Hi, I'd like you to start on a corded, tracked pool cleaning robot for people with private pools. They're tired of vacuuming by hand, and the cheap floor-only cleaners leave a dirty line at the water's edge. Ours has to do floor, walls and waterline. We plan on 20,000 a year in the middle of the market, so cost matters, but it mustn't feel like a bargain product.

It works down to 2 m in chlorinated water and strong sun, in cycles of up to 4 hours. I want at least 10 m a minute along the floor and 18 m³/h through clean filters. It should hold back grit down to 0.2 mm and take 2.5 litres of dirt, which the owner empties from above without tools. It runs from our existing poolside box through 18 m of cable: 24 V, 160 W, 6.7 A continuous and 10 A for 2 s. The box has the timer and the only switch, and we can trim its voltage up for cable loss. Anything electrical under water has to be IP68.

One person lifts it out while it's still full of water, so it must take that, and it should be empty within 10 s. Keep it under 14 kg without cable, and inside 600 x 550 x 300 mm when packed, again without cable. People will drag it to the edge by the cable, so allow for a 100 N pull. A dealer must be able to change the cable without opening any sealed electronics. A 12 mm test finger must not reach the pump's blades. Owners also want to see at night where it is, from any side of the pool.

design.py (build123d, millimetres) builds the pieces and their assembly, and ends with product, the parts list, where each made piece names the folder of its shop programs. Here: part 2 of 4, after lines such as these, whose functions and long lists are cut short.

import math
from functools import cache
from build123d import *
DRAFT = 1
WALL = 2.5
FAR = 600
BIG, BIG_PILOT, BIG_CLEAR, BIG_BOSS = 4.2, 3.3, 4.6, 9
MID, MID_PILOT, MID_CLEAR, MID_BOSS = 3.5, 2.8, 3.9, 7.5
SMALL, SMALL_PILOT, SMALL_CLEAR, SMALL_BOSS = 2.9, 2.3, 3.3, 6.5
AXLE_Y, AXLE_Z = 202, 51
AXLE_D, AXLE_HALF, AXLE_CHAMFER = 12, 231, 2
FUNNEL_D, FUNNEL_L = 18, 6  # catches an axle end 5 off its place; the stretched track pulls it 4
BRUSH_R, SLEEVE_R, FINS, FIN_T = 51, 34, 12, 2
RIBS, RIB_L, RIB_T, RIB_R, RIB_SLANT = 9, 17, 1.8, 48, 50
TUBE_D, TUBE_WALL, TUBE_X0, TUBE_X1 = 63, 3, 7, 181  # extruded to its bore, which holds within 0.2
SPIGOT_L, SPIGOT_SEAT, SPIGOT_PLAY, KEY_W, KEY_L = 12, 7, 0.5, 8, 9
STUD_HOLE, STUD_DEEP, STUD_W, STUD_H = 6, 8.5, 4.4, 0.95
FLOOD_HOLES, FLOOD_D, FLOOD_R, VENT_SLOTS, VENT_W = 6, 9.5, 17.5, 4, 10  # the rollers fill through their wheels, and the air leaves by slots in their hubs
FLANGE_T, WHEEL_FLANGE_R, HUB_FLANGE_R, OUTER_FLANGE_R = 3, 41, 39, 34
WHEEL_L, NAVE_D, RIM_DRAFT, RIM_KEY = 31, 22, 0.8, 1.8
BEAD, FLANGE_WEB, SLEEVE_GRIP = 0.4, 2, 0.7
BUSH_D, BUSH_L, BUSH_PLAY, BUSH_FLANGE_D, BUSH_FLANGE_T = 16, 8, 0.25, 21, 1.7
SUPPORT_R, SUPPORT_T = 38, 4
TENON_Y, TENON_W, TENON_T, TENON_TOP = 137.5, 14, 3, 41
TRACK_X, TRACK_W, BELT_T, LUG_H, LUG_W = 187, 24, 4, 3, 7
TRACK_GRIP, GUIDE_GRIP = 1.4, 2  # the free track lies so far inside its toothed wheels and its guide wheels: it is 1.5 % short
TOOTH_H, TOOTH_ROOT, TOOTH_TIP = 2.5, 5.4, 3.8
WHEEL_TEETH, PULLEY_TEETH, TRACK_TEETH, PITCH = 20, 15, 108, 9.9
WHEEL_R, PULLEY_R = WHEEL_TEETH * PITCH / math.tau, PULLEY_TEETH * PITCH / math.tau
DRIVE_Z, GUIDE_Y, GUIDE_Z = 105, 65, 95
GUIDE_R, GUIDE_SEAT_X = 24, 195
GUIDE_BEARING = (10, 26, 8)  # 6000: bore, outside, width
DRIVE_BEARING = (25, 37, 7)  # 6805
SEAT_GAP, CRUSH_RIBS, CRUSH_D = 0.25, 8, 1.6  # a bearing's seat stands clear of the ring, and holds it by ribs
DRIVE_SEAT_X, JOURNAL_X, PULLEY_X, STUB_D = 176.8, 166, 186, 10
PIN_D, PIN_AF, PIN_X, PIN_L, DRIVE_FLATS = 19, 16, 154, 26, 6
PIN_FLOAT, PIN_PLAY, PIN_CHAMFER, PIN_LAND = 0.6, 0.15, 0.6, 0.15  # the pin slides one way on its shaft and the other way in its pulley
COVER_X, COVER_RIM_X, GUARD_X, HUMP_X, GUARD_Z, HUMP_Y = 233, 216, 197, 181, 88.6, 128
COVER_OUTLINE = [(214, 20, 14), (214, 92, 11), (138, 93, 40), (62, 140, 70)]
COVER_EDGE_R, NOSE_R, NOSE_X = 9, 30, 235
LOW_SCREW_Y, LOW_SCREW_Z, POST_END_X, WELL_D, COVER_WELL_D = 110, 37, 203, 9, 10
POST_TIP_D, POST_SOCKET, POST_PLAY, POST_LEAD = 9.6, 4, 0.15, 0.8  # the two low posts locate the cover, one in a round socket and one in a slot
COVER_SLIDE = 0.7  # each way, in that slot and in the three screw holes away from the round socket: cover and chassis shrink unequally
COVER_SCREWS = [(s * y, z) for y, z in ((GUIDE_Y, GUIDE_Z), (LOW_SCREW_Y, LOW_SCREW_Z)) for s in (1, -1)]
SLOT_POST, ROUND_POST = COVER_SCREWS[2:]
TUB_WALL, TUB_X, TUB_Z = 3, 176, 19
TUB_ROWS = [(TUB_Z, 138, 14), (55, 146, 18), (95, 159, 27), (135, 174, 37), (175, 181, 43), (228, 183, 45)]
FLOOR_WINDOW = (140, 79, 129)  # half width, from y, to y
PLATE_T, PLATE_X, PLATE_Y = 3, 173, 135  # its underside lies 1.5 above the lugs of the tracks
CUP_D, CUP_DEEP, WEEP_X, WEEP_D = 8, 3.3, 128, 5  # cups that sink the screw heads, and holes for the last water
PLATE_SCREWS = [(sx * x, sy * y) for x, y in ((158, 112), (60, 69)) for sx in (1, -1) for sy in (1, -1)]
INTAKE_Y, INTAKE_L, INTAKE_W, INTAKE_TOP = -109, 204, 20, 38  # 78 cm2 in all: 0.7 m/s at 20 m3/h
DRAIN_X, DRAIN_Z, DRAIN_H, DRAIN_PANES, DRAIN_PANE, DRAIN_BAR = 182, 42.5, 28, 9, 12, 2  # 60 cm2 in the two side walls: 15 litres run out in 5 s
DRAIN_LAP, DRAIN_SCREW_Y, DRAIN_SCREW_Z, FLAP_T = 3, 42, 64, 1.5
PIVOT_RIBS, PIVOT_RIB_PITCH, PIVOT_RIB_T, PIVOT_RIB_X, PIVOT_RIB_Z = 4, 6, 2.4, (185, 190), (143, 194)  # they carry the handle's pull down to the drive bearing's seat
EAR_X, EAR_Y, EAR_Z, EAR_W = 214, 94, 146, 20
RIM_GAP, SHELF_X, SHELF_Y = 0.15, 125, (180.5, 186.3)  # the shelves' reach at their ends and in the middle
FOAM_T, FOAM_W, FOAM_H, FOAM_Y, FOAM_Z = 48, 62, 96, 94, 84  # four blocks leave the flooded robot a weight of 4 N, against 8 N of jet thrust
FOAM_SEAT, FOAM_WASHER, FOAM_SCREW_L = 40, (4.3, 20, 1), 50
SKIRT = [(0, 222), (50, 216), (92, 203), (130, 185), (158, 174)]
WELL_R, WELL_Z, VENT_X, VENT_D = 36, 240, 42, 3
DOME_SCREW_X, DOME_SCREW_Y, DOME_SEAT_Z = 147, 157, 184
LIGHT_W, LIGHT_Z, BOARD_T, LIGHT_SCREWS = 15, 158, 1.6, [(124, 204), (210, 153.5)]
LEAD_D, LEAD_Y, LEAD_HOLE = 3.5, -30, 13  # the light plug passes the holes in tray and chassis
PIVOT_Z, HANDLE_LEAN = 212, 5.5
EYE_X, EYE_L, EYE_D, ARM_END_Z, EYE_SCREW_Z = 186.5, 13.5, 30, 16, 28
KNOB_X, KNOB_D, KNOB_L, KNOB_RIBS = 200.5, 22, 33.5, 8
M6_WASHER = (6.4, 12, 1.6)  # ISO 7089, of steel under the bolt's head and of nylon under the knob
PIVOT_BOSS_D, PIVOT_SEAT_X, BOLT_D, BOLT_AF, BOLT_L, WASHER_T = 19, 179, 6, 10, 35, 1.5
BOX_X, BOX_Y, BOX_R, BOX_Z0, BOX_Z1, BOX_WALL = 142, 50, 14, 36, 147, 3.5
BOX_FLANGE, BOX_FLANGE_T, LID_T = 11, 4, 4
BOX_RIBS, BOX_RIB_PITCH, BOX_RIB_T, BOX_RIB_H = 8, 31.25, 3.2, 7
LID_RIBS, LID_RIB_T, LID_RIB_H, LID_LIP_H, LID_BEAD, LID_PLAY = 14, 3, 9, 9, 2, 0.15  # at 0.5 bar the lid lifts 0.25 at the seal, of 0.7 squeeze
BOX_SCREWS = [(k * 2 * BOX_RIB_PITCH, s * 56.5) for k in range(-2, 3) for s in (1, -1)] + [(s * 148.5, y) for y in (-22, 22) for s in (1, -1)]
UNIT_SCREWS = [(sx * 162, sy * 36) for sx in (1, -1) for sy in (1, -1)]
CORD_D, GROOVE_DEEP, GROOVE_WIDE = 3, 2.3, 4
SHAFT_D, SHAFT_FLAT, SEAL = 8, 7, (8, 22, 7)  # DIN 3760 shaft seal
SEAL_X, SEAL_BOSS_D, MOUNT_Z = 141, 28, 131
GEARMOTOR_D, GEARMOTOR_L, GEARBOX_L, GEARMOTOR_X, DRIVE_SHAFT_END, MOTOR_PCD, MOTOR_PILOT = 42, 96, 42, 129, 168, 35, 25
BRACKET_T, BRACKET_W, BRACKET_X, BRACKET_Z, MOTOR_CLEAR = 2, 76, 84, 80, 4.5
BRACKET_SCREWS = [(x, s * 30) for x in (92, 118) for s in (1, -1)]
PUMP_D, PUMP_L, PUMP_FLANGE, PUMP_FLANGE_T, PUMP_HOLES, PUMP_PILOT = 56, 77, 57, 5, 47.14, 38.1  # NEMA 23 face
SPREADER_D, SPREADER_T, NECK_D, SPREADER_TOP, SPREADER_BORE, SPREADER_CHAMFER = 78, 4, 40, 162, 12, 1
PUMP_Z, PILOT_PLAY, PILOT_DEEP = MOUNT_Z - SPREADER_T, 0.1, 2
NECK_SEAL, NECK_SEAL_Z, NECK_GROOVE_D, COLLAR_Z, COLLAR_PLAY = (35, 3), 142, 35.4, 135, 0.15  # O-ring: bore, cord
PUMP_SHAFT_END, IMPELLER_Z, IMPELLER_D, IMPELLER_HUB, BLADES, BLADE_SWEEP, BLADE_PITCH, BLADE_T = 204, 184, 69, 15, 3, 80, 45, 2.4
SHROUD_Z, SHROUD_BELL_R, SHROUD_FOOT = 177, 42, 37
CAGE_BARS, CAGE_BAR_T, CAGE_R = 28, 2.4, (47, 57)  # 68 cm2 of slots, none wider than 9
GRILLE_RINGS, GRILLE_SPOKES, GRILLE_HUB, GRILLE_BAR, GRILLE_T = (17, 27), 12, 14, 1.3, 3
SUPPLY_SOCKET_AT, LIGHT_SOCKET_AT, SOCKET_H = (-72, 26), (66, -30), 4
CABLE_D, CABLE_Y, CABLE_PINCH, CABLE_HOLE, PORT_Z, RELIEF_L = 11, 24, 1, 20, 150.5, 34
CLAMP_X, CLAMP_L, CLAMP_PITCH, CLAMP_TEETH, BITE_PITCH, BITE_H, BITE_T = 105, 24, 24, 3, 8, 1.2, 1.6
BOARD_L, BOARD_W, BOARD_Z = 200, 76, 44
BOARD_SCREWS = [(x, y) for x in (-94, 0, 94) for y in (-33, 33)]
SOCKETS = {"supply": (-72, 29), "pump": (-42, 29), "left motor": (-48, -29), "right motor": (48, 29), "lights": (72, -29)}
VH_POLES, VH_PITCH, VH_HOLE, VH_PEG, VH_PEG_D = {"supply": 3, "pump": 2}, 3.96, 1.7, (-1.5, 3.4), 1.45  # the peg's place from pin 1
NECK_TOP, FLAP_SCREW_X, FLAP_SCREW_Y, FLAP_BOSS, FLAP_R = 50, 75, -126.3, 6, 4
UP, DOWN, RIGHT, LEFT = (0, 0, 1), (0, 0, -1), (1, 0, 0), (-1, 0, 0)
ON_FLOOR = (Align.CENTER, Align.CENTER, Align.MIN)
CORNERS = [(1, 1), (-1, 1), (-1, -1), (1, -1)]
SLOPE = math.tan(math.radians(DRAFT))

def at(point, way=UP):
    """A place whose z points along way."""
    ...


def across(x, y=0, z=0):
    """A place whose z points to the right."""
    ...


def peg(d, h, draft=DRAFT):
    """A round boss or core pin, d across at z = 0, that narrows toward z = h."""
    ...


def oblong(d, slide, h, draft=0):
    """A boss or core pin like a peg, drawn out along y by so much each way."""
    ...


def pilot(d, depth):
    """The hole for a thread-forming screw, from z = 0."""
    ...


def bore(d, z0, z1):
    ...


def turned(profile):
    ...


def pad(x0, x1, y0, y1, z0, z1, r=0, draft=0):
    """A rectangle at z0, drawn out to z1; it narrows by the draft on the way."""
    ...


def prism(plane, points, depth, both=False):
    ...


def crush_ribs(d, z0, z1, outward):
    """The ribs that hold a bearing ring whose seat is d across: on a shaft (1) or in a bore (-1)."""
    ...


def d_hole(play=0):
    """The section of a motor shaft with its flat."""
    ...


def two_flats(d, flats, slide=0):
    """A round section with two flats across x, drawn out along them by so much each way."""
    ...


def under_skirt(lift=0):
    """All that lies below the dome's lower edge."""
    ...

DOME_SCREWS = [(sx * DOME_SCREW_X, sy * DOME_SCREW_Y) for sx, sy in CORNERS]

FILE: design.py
def make_knob():
    with BuildPart() as knob:
        add(peg(KNOB_D, KNOB_L, 0.6))
        fillet(knob.edges().sort_by(Axis.Z)[-1], 2)
        with PolarLocations(KNOB_D / 2 - 0.6, KNOB_RIBS):
            add(peg(3.6, KNOB_L - 2.5, 0.6))
        add(turned([(6, 0), (KNOB_D / 2 - 2, 0), (KNOB_D / 2 - 2.3, KNOB_L - WALL), (6.3, KNOB_L - WALL)]), mode=Mode.SUBTRACT)
        add(turned([(0, 0), (4.2, 0), (3.5, 1.5), (3.5, 10), (3.3, 10), (3, KNOB_L - WALL), (0, KNOB_L - WALL)]), mode=Mode.SUBTRACT)
    return knob.part


def make_friction_washer():
    with BuildPart() as washer:
        with BuildSketch():
            Circle(PIVOT_BOSS_D / 2)
            Circle(BOLT_D / 2 + 0.25, mode=Mode.SUBTRACT)
        extrude(amount=WASHER_T)
    return washer.part


# ---------------------------------------------------------------- chassis and side covers

CUP_SEAT = TUB_Z - PLATE_T + CUP_DEEP
CUP_TOP = CUP_SEAT + WALL
DRAIN_HALF = (DRAIN_PANES * (DRAIN_PANE + DRAIN_BAR) - DRAIN_BAR) / 2 + DRAIN_LAP
DRAIN_SCREWS = [(y, DRAIN_SCREW_Z) for y in (-DRAIN_SCREW_Y, 0, DRAIN_SCREW_Y)]


def tub_x(z):
    return TUB_X + (z - TUB_Z) * SLOPE


@cache
def tub_body(inset=0):
    with BuildPart() as part:
        for k, (z, half, radius) in enumerate(TUB_ROWS):
            with BuildSketch(Plane.XY.offset(z + inset * (k in (0, len(TUB_ROWS) - 1)))):
                RectangleRounded(2 * (tub_x(z) - inset), 2 * (half - inset * 1.04), radius - inset)
        loft()
    return part.part


def tub_cores():
    """What the mould forms from below: the hollows of the dome posts, the sockets of the centre supports, the pilot holes."""
    with BuildPart() as part:
        with Locations(*[(x, y, DOME_SEAT_Z - 18) for x, y in DOME_SCREWS]):
            add(peg(5.5, -90, -DRAFT))
        with PolarLocations(0, 2):
            add(pad(-TENON_W / 2 - 0.5, TENON_W / 2 + 0.5, TENON_Y - TENON_T / 2 - 0.45, TENON_Y + TENON_T / 2 + 0.45, TUB_Z - 1, TENON_TOP + 0.2, draft=0.6))
            add(pad(-SUPPORT_T / 2 - 0.45, SUPPORT_T / 2 + 0.45, TENON_Y, TENON_Y + 15, TUB_Z - 1, TENON_TOP + 0.2, draft=0.6))
        with Locations(*[(x, y, CUP_TOP) for x, y in PLATE_SCREWS]):
            add([peg(CUP_D + 2 * WALL + 0.4, TUB_Z - 1 - CUP_TOP, -DRAFT), pilot(MID_PILOT, 8.5)])
    return part.part


def ear():
    """A channel that tapers toward its tip."""
    with BuildPart() as part:
        for x, half, rib, deep, thick in ((TUB_X, EAR_W / 2, 3, 13, 3.8), (EAR_X + 7, EAR_W / 2 - 0.6, 1.8, 4, 3)):
            with BuildSketch(Plane.YZ.offset(x)):
                side = [(half, 0), (half, -deep), (half - rib, -deep), (half - rib, -thick)]
                Polygon(*side, *[(-y, z) for y, z in side[::-1]], align=None)
        loft(ruled=True)
    return part.part


def shelf():
    """Closes the gap between the tub's end wall and the dome, so that the pump draws through the intakes."""
    (end, middle), top = SHELF_Y, SKIRT[-1][1] - RIM_GAP
    with BuildPart() as part:
        with BuildSketch(Plane.XY.offset(top)):
            with BuildLine():
                ThreePointArc((-SHELF_X, end), (0, middle), (SHELF_X, end))
                Polyline((SHELF_X, end), (SHELF_X, end - 2), (-SHELF_X, end - 2), (-SHELF_X, end))
            make_face()
        extrude(amount=WALL, dir=DOWN)
    return part.part


def pivot_ribs():
    (shallow, deep), (low, high), foot = PIVOT_RIB_X, PIVOT_RIB_Z, DRIVE_Z + DRIVE_BEARING[1] / 2 - 3
    edge = [(TUB_X, PIVOT_Z - 1), (shallow, PIVOT_Z - 2), (shallow, high + 2), (deep, high - 4), (deep, low + 20), (shallow, low), (shallow, foot + 10), (shallow - 2, foot), (TUB_X, foot - 1)]
    with BuildPart() as ribs:
        with Locations(across(TUB_X)):
            with GridLocations(0, PIVOT_RIB_PITCH, 1, PIVOT_RIBS):
                add(pad(-PIVOT_Z - 5, 5 - foot - 10, -PIVOT_RIB_T / 2, PIVOT_RIB_T / 2, 0, deep - TUB_X, draft=0.6))
        add(prism(Plane.XZ, edge, PIVOT_RIBS * PIVOT_RIB_PITCH, True), mode=Mode.INTERSECT)
    return ribs.part


FOAM_SCREWS = [(FOAM_Y, FOAM_Z), (-FOAM_Y, FOAM_Z)]


def make_chassis():
    bearing_d, wall_x = DRIVE_BEARING[1], tub_x(DRIVE_Z)
    with BuildPart() as inside:
        with Locations(*[(x, y, CUP_TOP) for x, y in PLATE_SCREWS]):
            add([peg(MID_BOSS + 0.4, 10.5), Pos(0, 0, -1) * peg(CUP_D + 4 * WALL, WALL + 1)])
        with Locations(*[(x, y, BOX_Z0 - LID_T) for x, y in UNIT_SCREWS]):
            add(peg(BIG_BOSS, TUB_Z + 1 - BOX_Z0 + LID_T, -DRAFT))
        with Locations(*[(x, y, DOME_SEAT_Z) for x, y in DOME_SCREWS]):
            add(peg(BIG_BOSS + 0.5, -115, -DRAFT))
        with PolarLocations(0, 2):
            add(pad(-TENON_W / 2 - 2.6, TENON_W / 2 + 2.6, TENON_Y - 4.2, TENON_Y + 8, TUB_Z + 1, TENON_TOP + 3, draft=DRAFT))
    with BuildPart() as side:
        with Locations(across(wall_x - 1.5, 0, DRIVE_Z)):
            add(peg(bearing_d + 6, DRIVE_SEAT_X + DRIVE_BEARING[2] - wall_x + 1.5))
        for y, z in COVER_SCREWS:
            with Locations(across(0, y, z)):
                if z == GUIDE_Z:
                    add(Pos(0, 0, TUB_X) * peg(12.6, GUIDE_SEAT_X - TUB_X))
                    add([bore(GUIDE_BEARING[0] - 2 * SEAT_GAP, TUB_X, POST_END_X - 0.1), crush_ribs(GUIDE_BEARING[0], GUIDE_SEAT_X, POST_END_X - 1.5, 1)])
                else:
                    add(turned([(0, TUB_X - 1), (POST_TIP_D / 2 + 0.5, TUB_X - 1), (POST_TIP_D / 2, POST_END_X - 0.6), (POST_TIP_D / 2 - 0.6, POST_END_X), (0, POST_END_X)]))
        with Locations(across(DRAIN_X, 0, DRAIN_Z)):  # seat of the drain flap
            add(pad(-DRAIN_H / 2 - DRAIN_LAP, DRAIN_H / 2 + DRAIN_LAP, -DRAIN_HALF, DRAIN_HALF, 0, TUB_X - DRAIN_X - 1, 2, -DRAFT))
        with Locations(*[across(DRAIN_X, y, z) for y, z in DRAIN_SCREWS]):
            add(pad(-SMALL_BOSS / 2, SMALL_BOSS - 1, -SMALL_BOSS / 2, SMALL_BOSS / 2, 0, TUB_X - DRAIN_X - 1, 2, -DRAFT))
        add(pivot_ribs())
        with Locations(across(tub_x(PIVOT_Z) - 1.5, 0, PIVOT_Z)):
            add(peg(PIVOT_BOSS_D, EYE_X - WASHER_T + 0.2 - tub_x(PIVOT_Z) + 1.5))
        with Locations(*[across(tub_x(z) - 1.5, y, z) for y, z in FOAM_SCREWS]):
            add(peg(BIG_BOSS, 8))
        for y in (EAR_Y, -EAR_Y):  # ears that carry the bumper
            add(Pos(0, y, EAR_Z) * ear())
    with BuildPart() as room:
        add(tub_body(TUB_WALL))
        add(inside.part, mode=Mode.SUBTRACT)
    with BuildPart() as posts:
        with Locations(*[(x, y, DOME_SEAT_Z) for x, y in DOME_SCREWS]):
            add(peg(BIG_BOSS + 0.5, -14, -DRAFT))
    with BuildPart() as tub:
        add(tub_body())
        add(under_skirt(-RIM_GAP), mode=Mode.INTERSECT)
        with PolarLocations(0, 2):
            add([side.part, shelf()])
        add(room.part, mode=Mode.SUBTRACT)
        add(posts.part)
        add(tub_cores(), mode=Mode.SUBTRACT)
        half, y0, y1 = FLOOR_WINDOW
        with PolarLocations(0, 2):
            add(pad(-half, half, y0, y1, TUB_Z - 1, TUB_Z + TUB_WALL + 1, 8), mode=Mode.SUBTRACT)
            add([tub_ports(), bolt_pocket()], mode=Mode.SUBTRACT)
        add(cable_ports(), mode=Mode.SUBTRACT)
        with Locations(*[(x, y, DOME_SEAT_Z) for x, y in DOME_SCREWS]):
            add(pilot(BIG_PILOT, -15.5), mode=Mode.SUBTRACT)
        with Locations(*[(x, y, BOX_Z0 - LID_T) for x, y in UNIT_SCREWS]):
            add(pilot(BIG_PILOT, TUB_Z + TUB_WALL + 0.1 - BOX_Z0 + LID_T), mode=Mode.SUBTRACT)
    return tub.part


def tub_ports():
    """The holes of the right wall."""
    with BuildPart() as part:
        with Locations(across(0, 0, DRIVE_Z)):
            add([bore(DRIVE_BEARING[1] + 2 * SEAT_GAP, DRIVE_SEAT_X, TRACK_X), bore(DRIVE_BEARING[1] - 4, TUB_X - 3, TRACK_X)])
            add(crush_ribs(DRIVE_BEARING[1], DRIVE_SEAT_X, DRIVE_SEAT_X + DRIVE_BEARING[2] - 1, -1), mode=Mode.SUBTRACT)
        with Locations(*[across(TRACK_X - 3, y, z) for y, z in FOAM_SCREWS]):
            add(pilot(BIG_PILOT, TUB_X - TRACK_X))
        with Locations(*[across(POST_END_X + 0.1, y, z) for y, z in COVER_SCREWS]):
            add(pilot(BIG_PILOT, TUB_X + 2 - POST_END_X))
        with Locations(across(TUB_X - TUB_WALL - 0.5, 0, DRAIN_Z)):
            with GridLocations(0, DRAIN_PANE + DRAIN_BAR, 1, DRAIN_PANES):
                add(pad(-DRAIN_H / 2, DRAIN_H / 2, -DRAIN_PANE / 2, DRAIN_PANE / 2, 0, DRAIN_X - TUB_X + TUB_WALL + 1, 1, -0.6))
        with Locations(*[across(DRAIN_X + 0.1, y, z) for y, z in DRAIN_SCREWS]):
            add(pilot(SMALL_PILOT, TUB_X - TUB_WALL - DRAIN_X))
        with Locations(across(0, 0, PIVOT_Z)):
            add(bore(BOLT_D + 0.3, PIVOT_SEAT_X - 0.1, EYE_X))
        with BuildSketch(Plane.XY.offset(EAR_Z - 5)):
            with Locations((EAR_X + 5, EAR_Y), (EAR_X + 5, -EAR_Y)):
                SlotCenterToCenter(10, BIG_CLEAR)
        extrude(amount=6)
    return part.part


def bolt_pocket():
    """Keeps the head of the pivot bolt from turning; its washer drops into the wider slot behind."""
    _, washer, thick = M6_WASHER
    with BuildPart() as pocket:
        for x0, x1, width in ((TUB_X - 2, PIVOT_SEAT_X, BOLT_AF), (PIVOT_SEAT_X - 0.3, PIVOT_SEAT_X + thick, washer)):
            add(pad(x0, x1, -width / 2 - 0.15, width / 2 + 0.15, PIVOT_Z - washer / 2 - 0.15, PIVOT_Z + 15))
    return pocket.part


def cable_ports():
    """Each is wide enough for the plug on its cable."""
    with BuildPart() as part:
        for y, hole in ((CABLE_Y, CABLE_HOLE), (LEAD_Y, LEAD_HOLE)):
            with Locations(across(0, y, PORT_Z)):
                add(bore(hole, TUB_X - 2, TUB_X + 5))
    return part.part


def make_bottom_plate():
    z0 = TUB_Z - PLATE_T
    with BuildPart() as plate:
        add(pad(-PLATE_X, PLATE_X, -PLATE_Y, PLATE_Y, TUB_Z, z0, 12, DRAFT))
        add(pad(-12, 12, -TENON_Y - 4, TENON_Y + 4, TUB_Z, z0, 4, DRAFT))
        with PolarLocations(0, 2):
            add(neck(2, TUB_Z, INTAKE_TOP))
            add([neck(0, z0, INTAKE_TOP + 1), Pos(WEEP_X, INTAKE_Y) * bore(WEEP_D, z0 - 1, TUB_Z + 1)], mode=Mode.SUBTRACT)
        with Locations(*PLATE_SCREWS):
            add(Pos(0, 0, TUB_Z) * peg(CUP_D + 2 * WALL, CUP_TOP - TUB_Z))
            add([Pos(0, 0, z0) * peg(CUP_D, CUP_DEEP), bore(MID_CLEAR, z0, CUP_TOP + 1)], mode=Mode.SUBTRACT)
    return plate.part


def make_drain_flap():
    """It hangs from its three screws, at y = 0. The pump sucks it shut, and the water inside pushes it open when the robot is lifted."""
    low = DRAIN_Z - DRAIN_H / 2 - DRAIN_LAP - DRAIN_SCREW_Z
    with BuildPart() as flap:
        with BuildSketch():
            with Locations((0, low)):
                RectangleRounded(2 * DRAIN_HALF, 5 - low, FLAP_R, align=(Align.CENTER, Align.MIN))
            with Locations(*[(y, 0) for y, _ in DRAIN_SCREWS]):
                Circle(SMALL_CLEAR / 2, mode=Mode.SUBTRACT)
        extrude(amount=FLAP_T)
    return flap.part


def make_buoyancy_block():
    """It stands on its face against the chassis wall."""
    with BuildPart() as block:
        add(pad(-FOAM_H / 2, FOAM_H / 2, -FOAM_W / 2, FOAM_W / 2, 0, FOAM_T, 6, DRAFT))
        fillet(block.faces().sort_by(Axis.Z)[-1].edges(), 3)
        add(peg(BIG + 2, FOAM_SEAT + 1), mode=Mode.SUBTRACT)
        with Locations((0, 0, FOAM_SEAT)):
            add(peg(FOAM_WASHER[1] + 2, FOAM_T, -2), mode=Mode.SUBTRACT)
    return block.part


@cache
def cover_body(inset=0):
    """The right side cover as a solid, before its rim is trimmed."""
    corners = COVER_OUTLINE + [(-y, z, r) for y, z, r in COVER_OUTLINE[::-1]]
    with BuildSketch(Plane.YZ.offset(COVER_X - inset)) as outline:
        with BuildLine():
            FilletPolyline(*[(y, z) for y, z, _ in corners], radius=[r for *_, r in corners], close=True)
        make_face()
        if inset:
            offset(amount=-inset)
    with BuildPart() as part:
        extrude(outline.sketch, amount=COVER_X - inset - HUMP_X + 5, dir=LEFT, taper=-0.7)
        fillet(part.faces().sort_by(Axis.X)[-1].edges(), COVER_EDGE_R - inset)
        with BuildPart(mode=Mode.PRIVATE) as nose:
            add(peg(2 * (NOSE_R - inset), COVER_RIM_X - NOSE_X - 3, -DRAFT))
            fillet(nose.faces().sort_by(Axis.Z)[-1].edges(), 6 - inset)
        with Locations(*[across(NOSE_X - inset, y, AXLE_Z) for y in (AXLE_Y, -AXLE_Y)]):
            add(nose.part)
    return part.part

def cover_trim(reach=0):
    """What is left open for the track, the wheels and the chassis."""
    with BuildPart() as part:
        add(pad(0, COVER_RIM_X + reach, -FAR / 2, FAR / 2, 0, GUARD_Z + reach))
        tip, r = COVER_OUTLINE[0][0] + 1, 12
        with BuildSketch():
            with BuildLine():
                notch_x, notch_y = PIVOT_RIB_X[0] + 0.5, PIVOT_RIBS * PIVOT_RIB_PITCH / 2
                edge = [(notch_x, 0), (notch_x, notch_y), (HUMP_X, notch_y + 3), (HUMP_X, HUMP_Y - 14), (GUARD_X, HUMP_Y), (GUARD_X, tip - r), (GUARD_X + r, tip), (GUARD_X + r, FAR / 2)]
                edge = [(x + reach, y) for x, y in edge]
                Polyline(*edge[:-2])
                RadiusArc(edge[-3], edge[-2], r)
                Polyline(edge[-2], edge[-1], (0, FAR / 2), (0, 0), edge[0])
            make_face()
            mirror(about=Plane.XZ)
        extrude(amount=FAR / 3, dir=UP)
    return part.part


def cover_wells():
    with BuildPart() as part:
        with Locations(*[across(POST_END_X + WALL, y, z) for y, z in COVER_SCREWS]):
            add([peg(COVER_WELL_D - 0.5, 32, -0.6), bore(BIG_CLEAR, -WALL - 0.1, 1)])
        with Locations(*[across(POST_END_X - 0.1, *place) for place in COVER_SCREWS if place != ROUND_POST]):
            add(oblong(BIG_CLEAR, COVER_SLIDE, WALL + 1))
    return part.part


def make_side_cover():
    r, socket_x = (POST_TIP_D + POST_PLAY) / 2, POST_END_X - POST_SOCKET
    with BuildPart() as cover:
        add(cover_body())
        add(cover_body(WALL), mode=Mode.SUBTRACT)
        add(cover_trim(), mode=Mode.SUBTRACT)
        with Locations(*[across(POST_END_X, y, z) for y, z in COVER_SCREWS]):
            add(peg(COVER_WELL_D + 3.5, COVER_X - POST_END_X - 1, -0.6))
        with Locations(across(socket_x, *ROUND_POST)):  # the round socket places the cover and takes the track's pull
            add(peg(POST_TIP_D + 4, COVER_X - socket_x - 1, -0.6))
            add(turned([(0, 0), (r + POST_LEAD, 0), (r + 0.05, POST_LEAD), (r, POST_SOCKET), (0, POST_SOCKET)]), mode=Mode.SUBTRACT)
        with Locations(across(socket_x, *SLOT_POST)):  # the slot points at the round socket and keeps the cover level
            add(oblong(POST_TIP_D + 4, COVER_SLIDE, COVER_X - socket_x - 1, -0.6))
            add([oblong(2 * (r + POST_LEAD), COVER_SLIDE, POST_LEAD, 45), oblong(2 * (r + POST_SOCKET * SLOPE), COVER_SLIDE, POST_SOCKET, DRAFT)], mode=Mode.SUBTRACT)
        with Locations(*[across(COVER_RIM_X, y, AXLE_Z) for y in (AXLE_Y, -AXLE_Y)]):  # axle sockets
            add(peg(FUNNEL_D + 2.5, NOSE_X - COVER_RIM_X - 2.2, -0.6))
            add(turned([(0, 0), (FUNNEL_D / 2, 0), (AXLE_D / 2 + 0.15, FUNNEL_L), (AXLE_D / 2 + 0.05, AXLE_HALF - COVER_RIM_X + 0.5), (0, AXLE_HALF - COVER_RIM_X + 0.5)]), mode=Mode.SUBTRACT)
        with Locations(across(TRACK_X + 10, 0, DRIVE_Z)):  # stub that steadies the pulley
            add(turned([(2.8, 0), (STUB_D / 2 - 0.6, 0), (STUB_D / 2, 0.6), (STUB_D / 2 + 0.17, TRACK_W - 9.5), (STUB_D / 2 + 1.2, TRACK_W - 9.5), (STUB_D / 2 + 1.4, COVER_X - TRACK_X - 11), (2.4, COVER_X - TRACK_X - 11)]))
        add(cover_wells(), mode=Mode.SUBTRACT)
    return cover.part


# ---------------------------------------------------------------- tracks and rollers

@cache
def track_path():
    """The free track's pitch line: for each wheel its centre, radius (negative where the track's back runs on it), the angle at which the track meets it, and its wrap."""
    back, pulley, wheel = GUIDE_GRIP - (GUIDE_R + LUG_H + BELT_T / 2), PULLEY_R - TRACK_GRIP, WHEEL_R - TRACK_GRIP
    wheels = [(Vector(0, DRIVE_Z), pulley), (Vector(-GUIDE_Y, GUIDE_Z), back), (Vector(-AXLE_Y, AXLE_Z), wheel), (Vector(AXLE_Y, AXLE_Z), wheel), (Vector(GUIDE_Y, GUIDE_Z), back)]
    leave = []
    for (a, ra), (b, rb) in zip(wheels, wheels[1:] + wheels[:1]):
        leave.append(math.atan2((b - a).Y, (b - a).X) - math.acos((ra - rb) / (b - a).length))
    return [(centre, r, leave[k - 1], math.copysign((math.copysign(1, r) * (leave[k] - leave[k - 1])) % math.tau, r)) for k, (centre, r) in enumerate(wheels)]


def on_wheel(centre, radius, angle):
    return centre + Vector(math.cos(angle), math.sin(angle)) * radius


@cache
def track_teeth():
    """Where the track's teeth lie, from the top of the pulley on: place and outward angle."""
    path, stretches = track_path(), []
    for (centre, r, start, wrap), following in zip(path, path[1:] + path[:1]):
        a, b = on_wheel(centre, r, start + wrap), on_wheel(*following[:3])
        stretches.append((r * wrap, lambda f, c=centre, r=r, s=start, w=wrap: (on_wheel(c, r, s + f * w), s + f * w)))
        stretches.append(((b - a).length, lambda f, a=a, b=b, s=start + wrap: (a + (b - a) * f, s)))
    length = sum(run for run, _ in stretches)
    teeth = []
    for k in range(TRACK_TEETH):
        run = (stretches[0][0] / 2 + k * length / TRACK_TEETH) % length
        for size, place in stretches:
            if run <= size:
                teeth.append(place(run / size))
                break
            run -= size
    return teeth


def track_loop(out):
    """The face within a line that lies so far outside the pitch line."""
    path = track_path()
    with BuildSketch() as loop:
        with BuildLine():
            for (centre, r, start, wrap), (next_centre, next_r, next_start, _) in zip(path, path[1:] + path[:1]):
                ThreePointArc(*[on_wheel(centre, r + out, start + f * wrap) for f in (0, 0.5, 1)])
                Line(on_wheel(centre, r + out, start + wrap), on_wheel(next_centre, next_r + out, next_start))
        make_face()
    return loop.sketch


def make_track():
    """TPU of 92 Shore A, at its free length: stretched onto the wheels it pulls with 60 N, and stays taut up to the drive's rated torque."""
    places = [Location((p.X, p.Y, 0), (0, 0, math.degrees(angle))) for p, angle in track_teeth()]
    inner, outer = -BELT_T / 2, BELT_T / 2
    with BuildPart() as track:
        with BuildSketch():
            add(track_loop(outer))
            add(track_loop(inner), mode=Mode.SUBTRACT)
            with Locations(*places):
                Polygon((0, TOOTH_ROOT / 2 + 0.4), (inner - TOOTH_H, TOOTH_TIP / 2), (inner - TOOTH_H, -TOOTH_TIP / 2), (0, -TOOTH_ROOT / 2 - 0.4), align=None)
            with Locations(*places[::2]):
                Polygon((0, -LUG_W / 2 - 1), (outer + LUG_H, -LUG_W / 2), (outer + LUG_H, LUG_W / 2), (0, LUG_W / 2 + 1), align=None)
        extrude(amount=TRACK_W, dir=UP)
    return track.part


def toothed_rim(pitch_r, teeth, z0, z1, floor):
    """A rim with grooves for the track's teeth, hollow above floor; one groove lies on -x."""
    r = pitch_r - BELT_T / 2
    with BuildPart() as rim:
        with Locations((0, 0, z0)):
            add(peg(2 * r, z1 - z0, 0.6))
        with BuildPart(mode=Mode.PRIVATE) as groove:
            with BuildSketch(Plane.XY.offset(z0)):
                Polygon((r + 1, TOOTH_ROOT / 2 + 0.5), (r - TOOTH_H - 0.2, TOOTH_TIP / 2 + 0.1), (r - TOOTH_H - 0.2, -TOOTH_TIP / 2 - 0.1), (r + 1, -TOOTH_ROOT / 2 - 0.5), align=None)
            extrude(amount=z1 - z0, dir=UP, taper=-0.6)
        with PolarLocations(0, teeth, 180):
            add(groove.part, mode=Mode.SUBTRACT)
        with Locations((0, 0, floor)):
            add(peg(2 * (r - TOOTH_H - 2.3), z1 - z0, -RIM_DRAFT), mode=Mode.SUBTRACT)
    return rim.part


SPIGOT_R = TUBE_D / 2 - TUBE_WALL - SPIGOT_PLAY / 2


def vent_slots(z0, z1, reach):
    """Radial slots, widest at z0."""
    with BuildPart() as slots:
        with PolarLocations(0, VENT_SLOTS, 180 / VENT_SLOTS):
            add(pad(NAVE_D / 2 + 2, reach, -VENT_W / 2, VENT_W / 2, z0, z1, draft=DRAFT))
    return slots.part


def flood_holes():
    with BuildPart() as holes:
        with PolarLocations(FLOOD_R, FLOOD_HOLES):
            add(bore(FLOOD_D, 0, FLANGE_T))
    return holes.part


def tube_spigot():
    """Four springy segments that go into the roller tube below z = 0; the key lies in the tube's notch, and two studs snap into the tube's holes."""
    r, crest = SPIGOT_R, SPIGOT_R + STUD_H
    with BuildPart() as stud:
        add(turned([(r - 1.5, 0), (crest, 0), (crest, 1 - STUD_DEEP), (r - 0.5, -STUD_DEEP - STUD_HOLE / 2), (r - 1.5, -STUD_DEEP - STUD_HOLE / 2)]))
        add(at((0, 0, -STUD_DEEP), (0, 1, 0)) * bore(STUD_HOLE - 0.3, 0, TUBE_D), mode=Mode.INTERSECT)
        add(pad(-STUD_W / 2, STUD_W / 2, 0, TUBE_D, -SPIGOT_L, 0), mode=Mode.INTERSECT)
    with BuildPart() as spigot:
        add(turned([(r - 2.6, 0), (r - 2.4, -SPIGOT_L), (r - 0.6, -SPIGOT_L), (r, -SPIGOT_SEAT), (r, 0)]))
        add([vent_slots(-SPIGOT_L - 1, 0, r + 1), stud_windows()], mode=Mode.SUBTRACT)
        add(pad(r - 1, r + 2, 0.1 - KEY_W / 2, KEY_W / 2 - 0.1, 0, KEY_W / 2 - KEY_L, draft=DRAFT))
        with PolarLocations(0, 2):
            add(stud.part)
    return spigot.part


def stud_windows():
    """Slots in the flange, through which the mould forms the studs' catching faces."""
    low = 0.5 - STUD_DEEP
    with BuildPart() as part:
        with PolarLocations(0, 2):
            add(pad(-STUD_W / 2, STUD_W / 2, SPIGOT_R - 1, SPIGOT_R + 1.5, low, FLANGE_T + 0.5, draft=-0.7))
        add(Pos(0, 0, low) * peg(2 * SPIGOT_R - 0.1, SPIGOT_L, 0.7), mode=Mode.SUBTRACT)
    return part.part


def bush_seat():
    """The bore for a bush whose flange lies on z = 0; its barb catches behind the step."""
    return bore(BUSH_D + 0.1, -BUSH_L, 1).fuse(Pos(0, 0, -BUSH_L) * peg(BUSH_D + 1.4, -WHEEL_L, -RIM_DRAFT))


RIM_BORE = WHEEL_R - BELT_T / 2 - TOOTH_H - 2.3 + (WHEEL_L - FLANGE_T - 3) * math.tan(math.radians(RIM_DRAFT))  # radius, at the flange's spigot


def make_track_wheel():
    with BuildPart() as wheel:
        add(peg(2 * WHEEL_FLANGE_R, FLANGE_T))
        add(stud_windows(), mode=Mode.SUBTRACT)
        add(toothed_rim(WHEEL_R, WHEEL_TEETH, FLANGE_T, WHEEL_L, FLANGE_T))
        add(tube_spigot())
        add(peg(NAVE_D + 0.6, WHEEL_L, RIM_DRAFT))
        add(pad(-RIM_KEY / 2, RIM_KEY / 2, RIM_BORE - 2.2, RIM_BORE + 0.5, FLANGE_T, WHEEL_L - 0.3, draft=0.6))  # keeps the flange's holes in line
        add(flood_holes(), mode=Mode.SUBTRACT)
        with Locations((0, 0, WHEEL_L + FLANGE_WEB)):
            add(bush_seat(), mode=Mode.SUBTRACT)
    return wheel.part


def make_wheel_flange():
    """Keeps the track on its wheel; the outer bush passes through it and holds it on."""
    r, eye, recess = RIM_BORE - 0.1, BUSH_D / 2 + BEAD + 0.15, BUSH_FLANGE_D / 2 + 0.4
    with BuildPart() as flange:
        add(turned([(eye, 0), (r - 2.1, 0), (r - 2, -3), (r - 0.2, -3), (r, 0), (OUTER_FLANGE_R - 2, 0), (OUTER_FLANGE_R, 0.8), (OUTER_FLANGE_R, WALL),
                    (recess, WALL), (recess, FLANGE_WEB), (eye, FLANGE_WEB)]))
        add([flood_holes(), pad(-RIM_KEY / 2, RIM_KEY / 2, r - 3, r + 1, -3, 0, draft=DRAFT)], mode=Mode.SUBTRACT)
    return flange.part


def make_roller_hub():
    with BuildPart() as hub:
        add(peg(2 * HUB_FLANGE_R, FLANGE_T))
        add([stud_windows(), vent_slots(-SPIGOT_L - 1, FLANGE_T, SPIGOT_R + 1)], mode=Mode.SUBTRACT)
        add(tube_spigot())
        add(peg(NAVE_D + 0.6, -SPIGOT_L))
        with Locations((0, 0, FLANGE_T)):
            add(bush_seat(), mode=Mode.SUBTRACT)
    return hub.part


def make_bush():
    r, body, ledge = (AXLE_D + BUSH_PLAY) / 2, BUSH_D / 2 - 0.05, -BUSH_L - 0.15
    with BuildPart() as bush:
        add(turned([(r, 1 - BUSH_L), (r + 0.4, ledge - 2.5), (body - 0.3, ledge - 2.5), (BUSH_D / 2 + BEAD + 0.05, ledge - 0.5), (BUSH_D / 2 + BEAD + 0.05, ledge), (body, ledge), (body, 0),
                    (BUSH_FLANGE_D / 2, 0), (BUSH_FLANGE_D / 2, BUSH_FLANGE_T), (r + 0.5, BUSH_FLANGE_T), (r, BUSH_FLANGE_T - 0.5)]))
    return bush.part


def make_roller_tube():
    length = TUBE_X1 - TUBE_X0
    with BuildPart() as tube:
        with BuildSketch(Plane.YZ):
            Circle(TUBE_D / 2)
            Circle(TUBE_D / 2 - TUBE_WALL, mode=Mode.SUBTRACT)
        extrude(amount=length)
        with BuildSketch():
            with Locations((0, 0), (length, 0)):
                SlotOverall(2 * KEY_L + 1, KEY_W)
        extrude(amount=TUBE_D, mode=Mode.SUBTRACT)
        with Locations(*[at((x, 0, 0), (0, 1, 0)) for x in (STUD_DEEP, length - STUD_DEEP)]):
            add(bore(STUD_HOLE, -TUBE_D, TUBE_D), mode=Mode.SUBTRACT)
    return tube.part


def make_brush():
    """Long fins, and between them rows of short ones in a zigzag."""
    length = TUBE_X1 - TUBE_X0 - 1
    with BuildPart() as brush:
        with BuildSketch():
            Circle(SLEEVE_R)
            with PolarLocations(0, FINS):
                Polygon((SLEEVE_R - 1, -FIN_T * 0.6), (BRUSH_R, -FIN_T * 0.35), (BRUSH_R, FIN_T * 0.35), (SLEEVE_R - 1, FIN_T * 0.6), align=None)
            Circle(TUBE_D / 2 - SLEEVE_GRIP, mode=Mode.SUBTRACT)
        extrude(amount=length)
        with PolarLocations(0, FINS, 180 / FINS):
            with Locations(*[Pos(SLEEVE_R - 1.5, 0, (k + 0.5) * length / RIBS) * Rot(RIB_SLANT * (-1) ** k, 0, 0) for k in range(RIBS)]):
                Box(RIB_R - SLEEVE_R + 1.5, RIB_T, RIB_L, align=(Align.MIN, Align.CENTER, Align.CENTER))
    return brush.part


def make_centre_support():
    """Its axis is z; the arm reaches to the chassis along +y, and -x is up."""
    top, low, tenon = AXLE_Z - TENON_TOP, AXLE_Z - TUB_Z - 0.1, AXLE_Y - TENON_Y
    with BuildPart() as support:
        with BuildSketch():
            Circle(SUPPORT_R)
            Polygon((top, 0), (low, 0), (low, tenon), (top, tenon), align=None)
            Circle(AXLE_D / 2 + 0.15, mode=Mode.SUBTRACT)
        extrude(amount=SUPPORT_T / 2, both=True)
        for side in (1, -1):
            add(pad(top, low, tenon - TENON_T / 2, tenon + TENON_T / 2, 0, side * TENON_W / 2, draft=0.6))
    return support.part


def make_axle():
    with BuildPart() as axle:
        Cylinder(AXLE_D / 2, 2 * AXLE_HALF, align=ON_FLOOR)
        chamfer(axle.edges().filter_by(GeomType.CIRCLE), AXLE_CHAMFER)
    return axle.part


def make_drive_pulley():
    """Its z is measured from the middle of the robot."""
    journal, end, floor = DRIVE_BEARING[0] / 2 - SEAT_GAP, TRACK_X + TRACK_W, PIN_X + PIN_L + 0.5
    shoulder = DRIVE_SEAT_X + DRIVE_BEARING[2]
    with BuildPart() as pulley:
        add(toothed_rim(PULLEY_R, PULLEY_TEETH, PULLEY_X, end, PULLEY_X + FLANGE_T))
        add(turned([(0, JOURNAL_X), (journal - 0.7, JOURNAL_X), (journal - 0.35, JOURNAL_X + 1), (journal - 0.2, DRIVE_SEAT_X - 1), (journal, DRIVE_SEAT_X), (journal, shoulder),
                    (journal + 1.7, shoulder), (journal + 1.7, PULLEY_X), (0, PULLEY_X)]))
        add(crush_ribs(DRIVE_BEARING[0], DRIVE_SEAT_X + 1, shoulder, 1))
        with Locations((0, 0, floor + WALL)):
            add(peg(2 * journal - 6, 8, -DRAFT), mode=Mode.SUBTRACT)
            add(peg(STUB_D + 5.5, end - floor - WALL, RIM_DRAFT))
            add(peg(STUB_D + 0.2, end - floor, -0.6), mode=Mode.SUBTRACT)
        socket = Rot(0, 0, 90) * two_flats(PIN_D + PIN_PLAY, PIN_AF + PIN_PLAY, PIN_FLOAT)
        extrude(Pos(0, 0, floor) * socket, amount=floor - JOURNAL_X, dir=DOWN, taper=-0.6, mode=Mode.SUBTRACT)
        extrude(Pos(0, 0, JOURNAL_X + 1.5) * socket, amount=1.5, dir=DOWN, taper=-20, mode=Mode.SUBTRACT)
    return pulley.part


def pin_outside(grow=0):
    return Rot(0, 0, 90) * two_flats(PIN_D + grow, PIN_AF + grow)


def pin_bore(grow=0):
    return two_flats(SHAFT_D + PIN_PLAY + grow, DRIVE_FLATS + PIN_PLAY + grow, PIN_FLOAT)


def make_drive_pin():
    """The middle piece of an Oldham coupling: its flats lie square to those of its bore. Each chamfer ends in a land, for the punch."""
    with BuildPart() as pin:
        extrude(Pos(0, 0, PIN_CHAMFER) * pin_outside(), amount=PIN_L - 2 * PIN_CHAMFER, dir=UP)
        for z, way in ((PIN_CHAMFER, DOWN), (PIN_L - PIN_CHAMFER, UP)):
            extrude(Pos(0, 0, z) * pin_outside(-2 * PIN_LAND), amount=PIN_CHAMFER, dir=way, taper=45)
            extrude(Pos(0, 0, z) * pin_bore(2 * PIN_LAND), amount=PIN_CHAMFER, dir=way, taper=-45, mode=Mode.SUBTRACT)
        extrude(pin_bore(), amount=PIN_L, dir=UP, mode=Mode.SUBTRACT)
    return pin.part


def make_guide_wheel():
    seat, z0, z1 = GUIDE_BEARING[1] / 2 + SEAT_GAP, GUIDE_SEAT_X - TRACK_X, GUIDE_SEAT_X - TRACK_X + GUIDE_BEARING[2]
    web_z = z0 - WALL
    with BuildPart() as wheel:
        add(turned([(seat - 2, web_z), (GUIDE_R - 2.6, web_z), (GUIDE_R - 2.5, 0), (GUIDE_R - 0.06, 0), (GUIDE_R, web_z), (GUIDE_R - 0.18, TRACK_W), (GUIDE_R - 2.4, TRACK_W),
                    (GUIDE_R - 2.6, z0), (seat + 2.7, z0), (seat + 2.5, z1 + 2), (seat + 0.4, z1 + 2), (seat - SEAT_GAP - BEAD, z1 + 0.6), (seat, z1), (seat - 0.1, z0), (seat - 1.9, z0)]))
        add(crush_ribs(GUIDE_BEARING[1], z0, z1 - 2.5, -1))
    return wheel.part


# ---------------------------------------------------------------- motor unit

PUMP_SCREWS = [(sx * PUMP_HOLES / 2, sy * PUMP_HOLES / 2) for sx, sy in CORNERS]
SHROUD_SCREWS = [(sx * SHROUD_FOOT, sy * SHROUD_FOOT) for sx, sy in CORNERS]
CLAMP_SCREWS = [(CLAMP_X, CABLE_Y + s * CLAMP_PITCH / 2) for s in (1, -1)]
MOUNT_SCREWS = [(s * x, y) for x, y in BRACKET_SCREWS for s in (1, -1)]
MOTOR_SCREWS = [(sx * MOTOR_PCD / 2 / math.sqrt(2), sy * MOTOR_PCD / 2 / math.sqrt(2)) for sx, sy in CORNERS]


def box_body(inset=0):
    with BuildPart() as part:
        add(pad(inset - BOX_X, BOX_X - inset, inset - BOX_Y, BOX_Y - inset, BOX_Z0, BOX_Z1 - inset, BOX_R - inset, DRAFT))
        fillet(part.faces().sort_by(Axis.Z)[-1].edges(), 5 - inset)
    return part.part


def seal_seat():
    """The seat of a drive shaft's lip seal, from z = 0 up, with a lead-in; the hole under it centres the shaft while its motor is screwed on."""
    r, top, hole = SEAL[1] / 2 - 0.04, SEAL[2], SHAFT_D / 2 + 0.15
    return turned([(0, -5), (hole, -5), (hole, 0), (r - top * 0.012, 0), (r, top), (r + 0.6, top + 1), (0, top + 1)])


def collar_bore():
    """The heat spreader's O-ring slides up into it."""
    r = (NECK_D + COLLAR_PLAY) / 2
    return turned([(0, COLLAR_Z), (r + 1, COLLAR_Z), (r + 0.08, COLLAR_Z + 3), (r - 0.02, BOX_Z1), (0, BOX_Z1)])


def make_motor_box():
    roof = BOX_Z1 - BOX_WALL
    with BuildPart() as box:
        add(box_body())
        add(pad(-BOX_X - BOX_FLANGE, BOX_X + BOX_FLANGE, -BOX_Y - BOX_FLANGE, BOX_Y + BOX_FLANGE, BOX_Z0, BOX_Z0 + BOX_FLANGE_T, BOX_R + 4, DRAFT))
        with Locations(*[(x, y, BOX_Z0) for x, y in BOX_SCREWS]):
            add(peg(MID_BOSS + 0.5, 15))
        with Locations((CLAMP_X, CABLE_Y, BOX_Z1)):  # they bite into the cable between the clamp's teeth
            with GridLocations(BITE_PITCH, 0, CLAMP_TEETH - 1, 1):
                add(pad(-BITE_T / 2, BITE_T / 2, 0.5 - CABLE_D / 2, CABLE_D / 2 - 0.5, 0, BITE_H, draft=15))
        with Locations(at((SEAL_X - 2, 0, DRIVE_Z), RIGHT), at((2 - SEAL_X, 0, DRIVE_Z), LEFT)):
            add(peg(SEAL_BOSS_D + 0.5, SEAL[2] + 3))
        with BuildPart(mode=Mode.PRIVATE) as rib:
            for z, thick, out in ((BOX_Z0 + 1, BOX_RIB_T, BOX_RIB_H), (BOX_Z1 - 6, BOX_RIB_T - 2, BOX_RIB_H - 4)):
                with BuildSketch(Plane.XY.offset(z)):
                    Rectangle(thick, 2 * (BOX_Y + out))
            loft(ruled=True)
        with GridLocations(BOX_RIB_PITCH, 0, BOX_RIBS, 1):
            add(rib.part)
        add(box_body(BOX_WALL), mode=Mode.SUBTRACT)
        add(Pos(0, 0, COLLAR_Z) * peg(NECK_D + 6.4, roof - COLLAR_Z + 1, -DRAFT))
        with Locations(*[(x, y, MOUNT_Z) for x, y in PUMP_SCREWS + MOUNT_SCREWS]):
            add(peg(BIG_BOSS, roof - MOUNT_Z + 1, -DRAFT))
            add(pilot(BIG_PILOT, roof - MOUNT_Z + 0.5), mode=Mode.SUBTRACT)
        with Locations(*[(x, y, BOX_Z1) for x, y in SHROUD_SCREWS + CLAMP_SCREWS]):
            add(Pos(0, 0, -1) * peg(MID_BOSS, -13))
            add(pilot(MID_PILOT, -11.5), mode=Mode.SUBTRACT)
        add(collar_bore(), mode=Mode.SUBTRACT)
        with Locations(at((SEAL_X, 0, DRIVE_Z), RIGHT), at((-SEAL_X, 0, DRIVE_Z), LEFT)):
            add(seal_seat(), mode=Mode.SUBTRACT)
        for place, thread in ((SUPPLY_SOCKET_AT, 16), (LIGHT_SOCKET_AT, 12)):
            with Locations(place):
                add(bore(thread + 0.3, roof - 1, BOX_Z1 + 1), mode=Mode.SUBTRACT)
        with Locations(*[(x, y, BOX_Z0) for x, y in BOX_SCREWS]):
            add(pilot(MID_PILOT, 13), mode=Mode.SUBTRACT)
    return box.part


def make_box_lid():
    z0, pitch = BOX_Z0 - LID_T, 2 * BOX_RIB_PITCH / 3
    last = pitch * (LID_RIBS - 1) / 2

    def rib(x0, x1, y0, y1):
        return pad(x0, x1, y0, y1, z0, z0 - LID_RIB_H, draft=2)

    def band(out, z0, z1, draft=0):
        return pad(-BOX_X - out, BOX_X + out, -BOX_Y - out, BOX_Y + out, z0, z1, BOX_R + out, draft)

    with BuildPart() as lid:
        add(pad(-BOX_X - BOX_FLANGE, BOX_X + BOX_FLANGE, -BOX_Y - BOX_FLANGE, BOX_Y + BOX_FLANGE, z0, BOX_Z0, BOX_R + 4, DRAFT))
        for y in (UNIT_SCREWS[0][1], -UNIT_SCREWS[0][1]):
            add(pad(-UNIT_SCREWS[0][0] - 7, UNIT_SCREWS[0][0] + 7, y - 7, y + 7, z0, BOX_Z0, 6, DRAFT))
        add(band(GROOVE_WIDE / 2 + 1, z0, z0 - LID_BEAD, 5).cut(band(-GROOVE_WIDE / 2 - 2, z0, z0 - LID_BEAD - 1, -5)))
        with GridLocations(pitch, 0, LID_RIBS, 1):  # open at both ends, so that they trap no air
            add(rib(-LID_RIB_T / 2, LID_RIB_T / 2, 1 - BOX_Y - BOX_FLANGE, BOX_Y + BOX_FLANGE - 1))
        for sx, sy in CORNERS:
            x, y = UNIT_SCREWS[0]
            add(rib(sx * last, sx * (BOX_X + BOX_FLANGE - 1), sy * (11 - LID_RIB_T / 2), sy * (11 + LID_RIB_T / 2)))
            for side in (1, -1):  # a fork that locates the unit on a post of the chassis
                add(rib(sx * last, sx * (x + 2), sy * (y + side * (BIG_BOSS + LID_PLAY) / 2), sy * (y + side * 6.6)))
        add(band(GROOVE_WIDE / 2, BOX_Z0 - GROOVE_DEEP, BOX_Z0 + 1).cut(band(-GROOVE_WIDE / 2, z0, BOX_Z0 + 2)), mode=Mode.SUBTRACT)
        add(band(-BOX_WALL - LID_PLAY, BOX_Z0, BOX_Z0 + LID_LIP_H, 4).cut(band(-BOX_WALL - LID_PLAY - LID_RIB_T, BOX_Z0, BOX_Z0 + LID_LIP_H + 1, -DRAFT)))
        with Locations(*[(x, y, BOX_Z0) for x, y in BOARD_SCREWS]):
            add(peg(SMALL_BOSS, BOARD_Z - BOX_Z0))
            add(bore(SMALL_PILOT, -1, BOARD_Z - BOX_Z0 + 1), mode=Mode.SUBTRACT)
        for places, size in ((BOX_SCREWS, MID_CLEAR), (UNIT_SCREWS, BIG_CLEAR)):
            with Locations(*places):
                add(bore(size, z0 - 1, BOX_Z0 + 1), mode=Mode.SUBTRACT)
    return lid.part


def make_box_seal():
    with BuildPart() as seal:
        with BuildSketch(mode=Mode.PRIVATE) as line:
            RectangleRounded(2 * BOX_X, 2 * BOX_Y, BOX_R)
        path = line.sketch.wire()
        with BuildSketch(Plane(path @ 0, z_dir=path % 0)):
            Circle(CORD_D / 2)
        sweep(path=path)
    return seal.part


def make_motor_bracket():
    """Hangs the right gearmotor from the roof of the box."""
    face, top = GEARMOTOR_X + BRACKET_T, MOUNT_Z
    with BuildPart() as bracket:
        with BuildSketch(Plane.XZ) as section:
            Polygon((BRACKET_X, top), (BRACKET_X, top - BRACKET_T), (GEARMOTOR_X, top - BRACKET_T), (GEARMOTOR_X, BRACKET_Z), (face, BRACKET_Z), (face, top), align=None)
            fillet(section.vertices().sort_by_distance((GEARMOTOR_X, top - BRACKET_T))[0], BRACKET_T)
            fillet(section.vertices().sort_by_distance((face, top))[0], 2 * BRACKET_T)
        extrude(amount=BRACKET_W / 2, both=True)
        fillet(bracket.edges().filter_by(Axis.Z).group_by(Axis.X)[0] + bracket.edges().filter_by(Axis.X).group_by(Axis.Z)[0], BRACKET_T)
        with Locations(*BRACKET_SCREWS):
            add(bore(BIG_CLEAR, top - 3, top + 1), mode=Mode.SUBTRACT)
        with Locations(across(GEARMOTOR_X, 0, DRIVE_Z)):
            add(bore(MOTOR_PILOT + 0.2, -1, 3), mode=Mode.SUBTRACT)
            with Locations(*MOTOR_SCREWS):
                add(bore(MOTOR_CLEAR, -1, 3), mode=Mode.SUBTRACT)
    return bracket.part


def make_gearmotor():
    r, can = GEARMOTOR_D / 2, 19
    with BuildPart() as case:
        add(turned([(0, -GEARMOTOR_L), (7, -GEARMOTOR_L), (7, 3 - GEARMOTOR_L), (can - 1, 3 - GEARMOTOR_L), (can, 4 - GEARMOTOR_L), (can, -GEARBOX_L), (r, -GEARBOX_L), (r, 0),
                    (MOTOR_PILOT / 2, 0), (MOTOR_PILOT / 2, BRACKET_T), (SHAFT_D / 2 + 0.03, BRACKET_T), (SHAFT_D / 2 + 0.03, -12), (0, -12)]))
        with Locations(*MOTOR_SCREWS):
            add(bore(4, -10, 1), mode=Mode.SUBTRACT)
    return case.part


def motor_shaft(z0, flat_from, end, section):
    with BuildPart() as shaft:
        add(bore(SHAFT_D, z0, flat_from))
        extrude(Pos(0, 0, flat_from) * section, amount=end - flat_from, dir=UP)
        chamfer(shaft.faces().sort_by(Axis.Z)[-1].edges(), 0.5)
    return shaft.part


def make_gearmotor_shaft():
    return motor_shaft(-11.9, PIN_X - GEARMOTOR_X - 0.2, DRIVE_SHAFT_END - GEARMOTOR_X, two_flats(SHAFT_D, DRIVE_FLATS))


def make_pump_motor():
    with BuildPart() as case:
        add(pad(-PUMP_FLANGE / 2, PUMP_FLANGE / 2, -PUMP_FLANGE / 2, PUMP_FLANGE / 2, -PUMP_FLANGE_T, 0, 4))
        add([bore(PUMP_D, -PUMP_L, -1), bore(PUMP_PILOT, 0, 1.6)])
        add(bore(SHAFT_D + 0.06, -30, 2), mode=Mode.SUBTRACT)
        with Locations(*PUMP_SCREWS):
            add(bore(5, -PUMP_FLANGE_T, 1), mode=Mode.SUBTRACT)
    return case.part


def make_heat_spreader():
    """Carries the pump motor and its two shaft seals. Its neck stands through the roof in the pump's stream: 0.4 K/W, so the motor's 22 W warm its face by 9 K."""
    neck, c, pilot_r = NECK_D / 2, SPREADER_CHAMFER, (PUMP_PILOT + PILOT_PLAY) / 2
    low, high = NECK_SEAL_Z - GROOVE_WIDE / 2, NECK_SEAL_Z + GROOVE_WIDE / 2
    with BuildPart() as spreader:
        add(turned([(0, PUMP_Z), (SPREADER_D / 2, PUMP_Z), (SPREADER_D / 2, MOUNT_Z), (neck, MOUNT_Z), (neck, low), (NECK_GROOVE_D / 2, low), (NECK_GROOVE_D / 2, high),
                    (neck, high), (neck, SPREADER_TOP - c), (neck - c, SPREADER_TOP), (0, SPREADER_TOP)]))
        add(turned([(0, PUMP_Z), (pilot_r + c / 2, PUMP_Z), (pilot_r, PUMP_Z + c / 2), (pilot_r, PUMP_Z + PILOT_DEEP), (SPREADER_BORE / 2, PUMP_Z + PILOT_DEEP), (SPREADER_BORE / 2, BOX_Z1),
                    (SEAL[1] / 2, BOX_Z1), (SEAL[1] / 2, SPREADER_TOP - c), (SEAL[1] / 2 + c / 2, SPREADER_TOP), (0, SPREADER_TOP)]), mode=Mode.SUBTRACT)
        with Locations(*PUMP_SCREWS):
            add(bore(BIG_CLEAR, PUMP_Z, MOUNT_Z), mode=Mode.SUBTRACT)
    return spreader.part


def make_pump_shaft():
    end = PUMP_SHAFT_END - PUMP_Z
    with BuildPart() as shaft:
        add(motor_shaft(-29.9, IMPELLER_Z - PUMP_Z - 1, end, d_hole()))
        add(bore(4, end - 12, end + 1), mode=Mode.SUBTRACT)
    return shaft.part

def blade(below, above):
    """One blade's helical sheet, from so far below its middle to so far above."""
    wires = []
    for k in range(7):
        turn = -BLADE_SWEEP * k / 6
        z = IMPELLER_Z + 4 - BLADE_PITCH * turn / 360
        corners = [(IMPELLER_HUB / 2 - 1.5, z - below), (IMPELLER_D / 2, z - below), (IMPELLER_D / 2, z + above), (IMPELLER_HUB / 2 - 1.5, z + above)]
        wires.append(Wire.make_polygon([(r * math.cos(math.radians(turn)), r * math.sin(math.radians(turn)), h) for r, h in corners]))
    return Solid.make_loft(wires)


def make_impeller():
    length, seat = PUMP_SHAFT_END + WALL - IMPELLER_Z, PUMP_SHAFT_END - 8
    with BuildPart() as relief:  # under the blades the hub's draft runs the other way
        add(blade(30, 0))
        add(Pos(0, 0, IMPELLER_Z) * peg(IMPELLER_HUB - 1, length, -DRAFT), mode=Mode.SUBTRACT)
    with BuildPart() as impeller:
        add(Pos(0, 0, IMPELLER_Z) * peg(IMPELLER_HUB + 0.8, length))
        with PolarLocations(0, BLADES):
            add(relief.part, mode=Mode.SUBTRACT)
            add(blade(BLADE_T / 2, BLADE_T / 2))
        extrude(Pos(0, 0, seat) * d_hole(0.1), amount=PUMP_SHAFT_END - seat, dir=UP, mode=Mode.SUBTRACT)
        extrude(Pos(0, 0, seat) * d_hole(0.1), amount=seat - IMPELLER_Z, dir=DOWN, taper=-0.7, mode=Mode.SUBTRACT)
        add(bore(4.4, IMPELLER_Z, PUMP_SHAFT_END + 5), mode=Mode.SUBTRACT)
    return impeller.part


def shroud_profile(out=0):
    """The shroud's tube from the grille down to the bell's rim: its inner face, or so far outside it."""
    inner = [(WELL_R - 0.9, WELL_Z - 0.3), (WELL_R - 0.2, IMPELLER_Z + 1), (WELL_R + 1.5, SHROUD_Z + 4), (SHROUD_BELL_R, SHROUD_Z)]
    return [(r + out, z + 0.6 * out * (k > 1)) for k, (r, z) in enumerate(inner)]


def make_shroud():
    """Bell mouth on a cage of bars that keeps fingers from the propeller, with the outlet grille of rings and spokes on top."""
    top, rim, foot, (inside, outside) = WELL_Z - 0.3, shroud_profile(WALL)[-1], BOX_Z1 + WALL, CAGE_R
    with BuildPart() as bar:
        add(turned([(inside, foot), (inside + 6, foot), (rim[0] + 4, rim[1] + 2), (WELL_R + 1, IMPELLER_Z + 6), (WELL_R + 1, IMPELLER_Z), (rim[0] - 1, rim[1]), rim]))
        add(pad(0, 2 * outside, -CAGE_BAR_T / 2, CAGE_BAR_T / 2, foot, IMPELLER_Z + 7, draft=0.6), mode=Mode.INTERSECT)
    with BuildPart() as shroud:
        add(turned(shroud_profile() + shroud_profile(WALL)[::-1]))
        add(turned([(inside + 0.1, BOX_Z1), (outside, BOX_Z1), (outside - 0.1, foot), (inside, foot)]))
        with PolarLocations(0, CAGE_BARS):
            add(bar.part)
        with BuildSketch(Plane.XY.offset(top)):
            for r in GRILLE_RINGS[::-1]:
                Circle(r + GRILLE_BAR / 2)
                Circle(r - GRILLE_BAR / 2, mode=Mode.SUBTRACT)
            Circle(GRILLE_HUB / 2)
            with PolarLocations(WELL_R / 2 + 2, GRILLE_SPOKES):
                Rectangle(WELL_R - 4, GRILLE_BAR)
        extrude(amount=-GRILLE_T)
        with Locations(*SHROUD_SCREWS):
            add(bore(MID_CLEAR, BOX_Z1 - 1, BOX_Z1 + 4), mode=Mode.SUBTRACT)
    return shroud.part


def make_cable_clamp():
    """A saddle a little lower than the cable; its teeth and those of the box's roof lock into the sheath, so that the robot can be hauled in by it."""
    r, rise = CABLE_D / 2, CABLE_D / 2 - CABLE_PINCH
    with BuildPart() as clamp:
        with BuildSketch(Plane.YZ):
            with Locations((0, rise)):
                Circle(r + WALL)
            with Locations((0, WALL / 2)):
                Rectangle(CLAMP_PITCH + 10, WALL)
            Polygon((-r - WALL - 0.2, 0), (r + WALL + 0.2, 0), (r + WALL, rise), (-r - WALL, rise), align=None)
            with Locations((0, rise)):
                Circle(r, mode=Mode.SUBTRACT)
            Polygon((-r - 0.2, 0), (r + 0.2, 0), (r, rise), (-r, rise), align=None, mode=Mode.SUBTRACT)
            with Locations((0, -5)):
                Rectangle(CLAMP_PITCH, 10, mode=Mode.SUBTRACT)
        extrude(amount=CLAMP_L, both=True)
        with BuildPart(mode=Mode.PRIVATE) as tooth:
            add(pad(-BITE_T / 2, BITE_T / 2, -r - 1, r + 1, rise + r + 1, rise + 1.5, draft=3))
            add(across(0, 0, rise - BITE_H) * bore(2 * r + 0.4, -BITE_T, BITE_T), mode=Mode.SUBTRACT)
            add(across(0, 0, rise) * bore(2 * r + 2, -BITE_T, BITE_T), mode=Mode.INTERSECT)
        with GridLocations(BITE_PITCH, 0, CLAMP_TEETH, 1):
            add(tooth.part)
        add(pad(-CLAMP_L / 2, CLAMP_L / 2, -CLAMP_PITCH, CLAMP_PITCH, 0, 15, draft=DRAFT), mode=Mode.INTERSECT)
        with Locations((0, CLAMP_PITCH / 2), (0, -CLAMP_PITCH / 2)):
            add(bore(MID_CLEAR, -1, 5), mode=Mode.SUBTRACT)
    return clamp.part


def make_controller():
    with BuildPart() as board:
        with BuildSketch():
            Rectangle(BOARD_L, BOARD_W)
            with Locations(*BOARD_SCREWS):
                Circle(1.6, mode=Mode.SUBTRACT)
            for name, poles in VH_POLES.items():
                with Locations(SOCKETS[name]):
                    with GridLocations(VH_PITCH, 0, poles, 1):
                        Circle(VH_HOLE / 2, mode=Mode.SUBTRACT)
                    with Locations((VH_PEG[0] - (poles - 1) * VH_PITCH / 2, VH_PEG[1])):
                        Circle(VH_PEG_D / 2, mode=Mode.SUBTRACT)
        extrude(amount=BOARD_T)
    return board.part
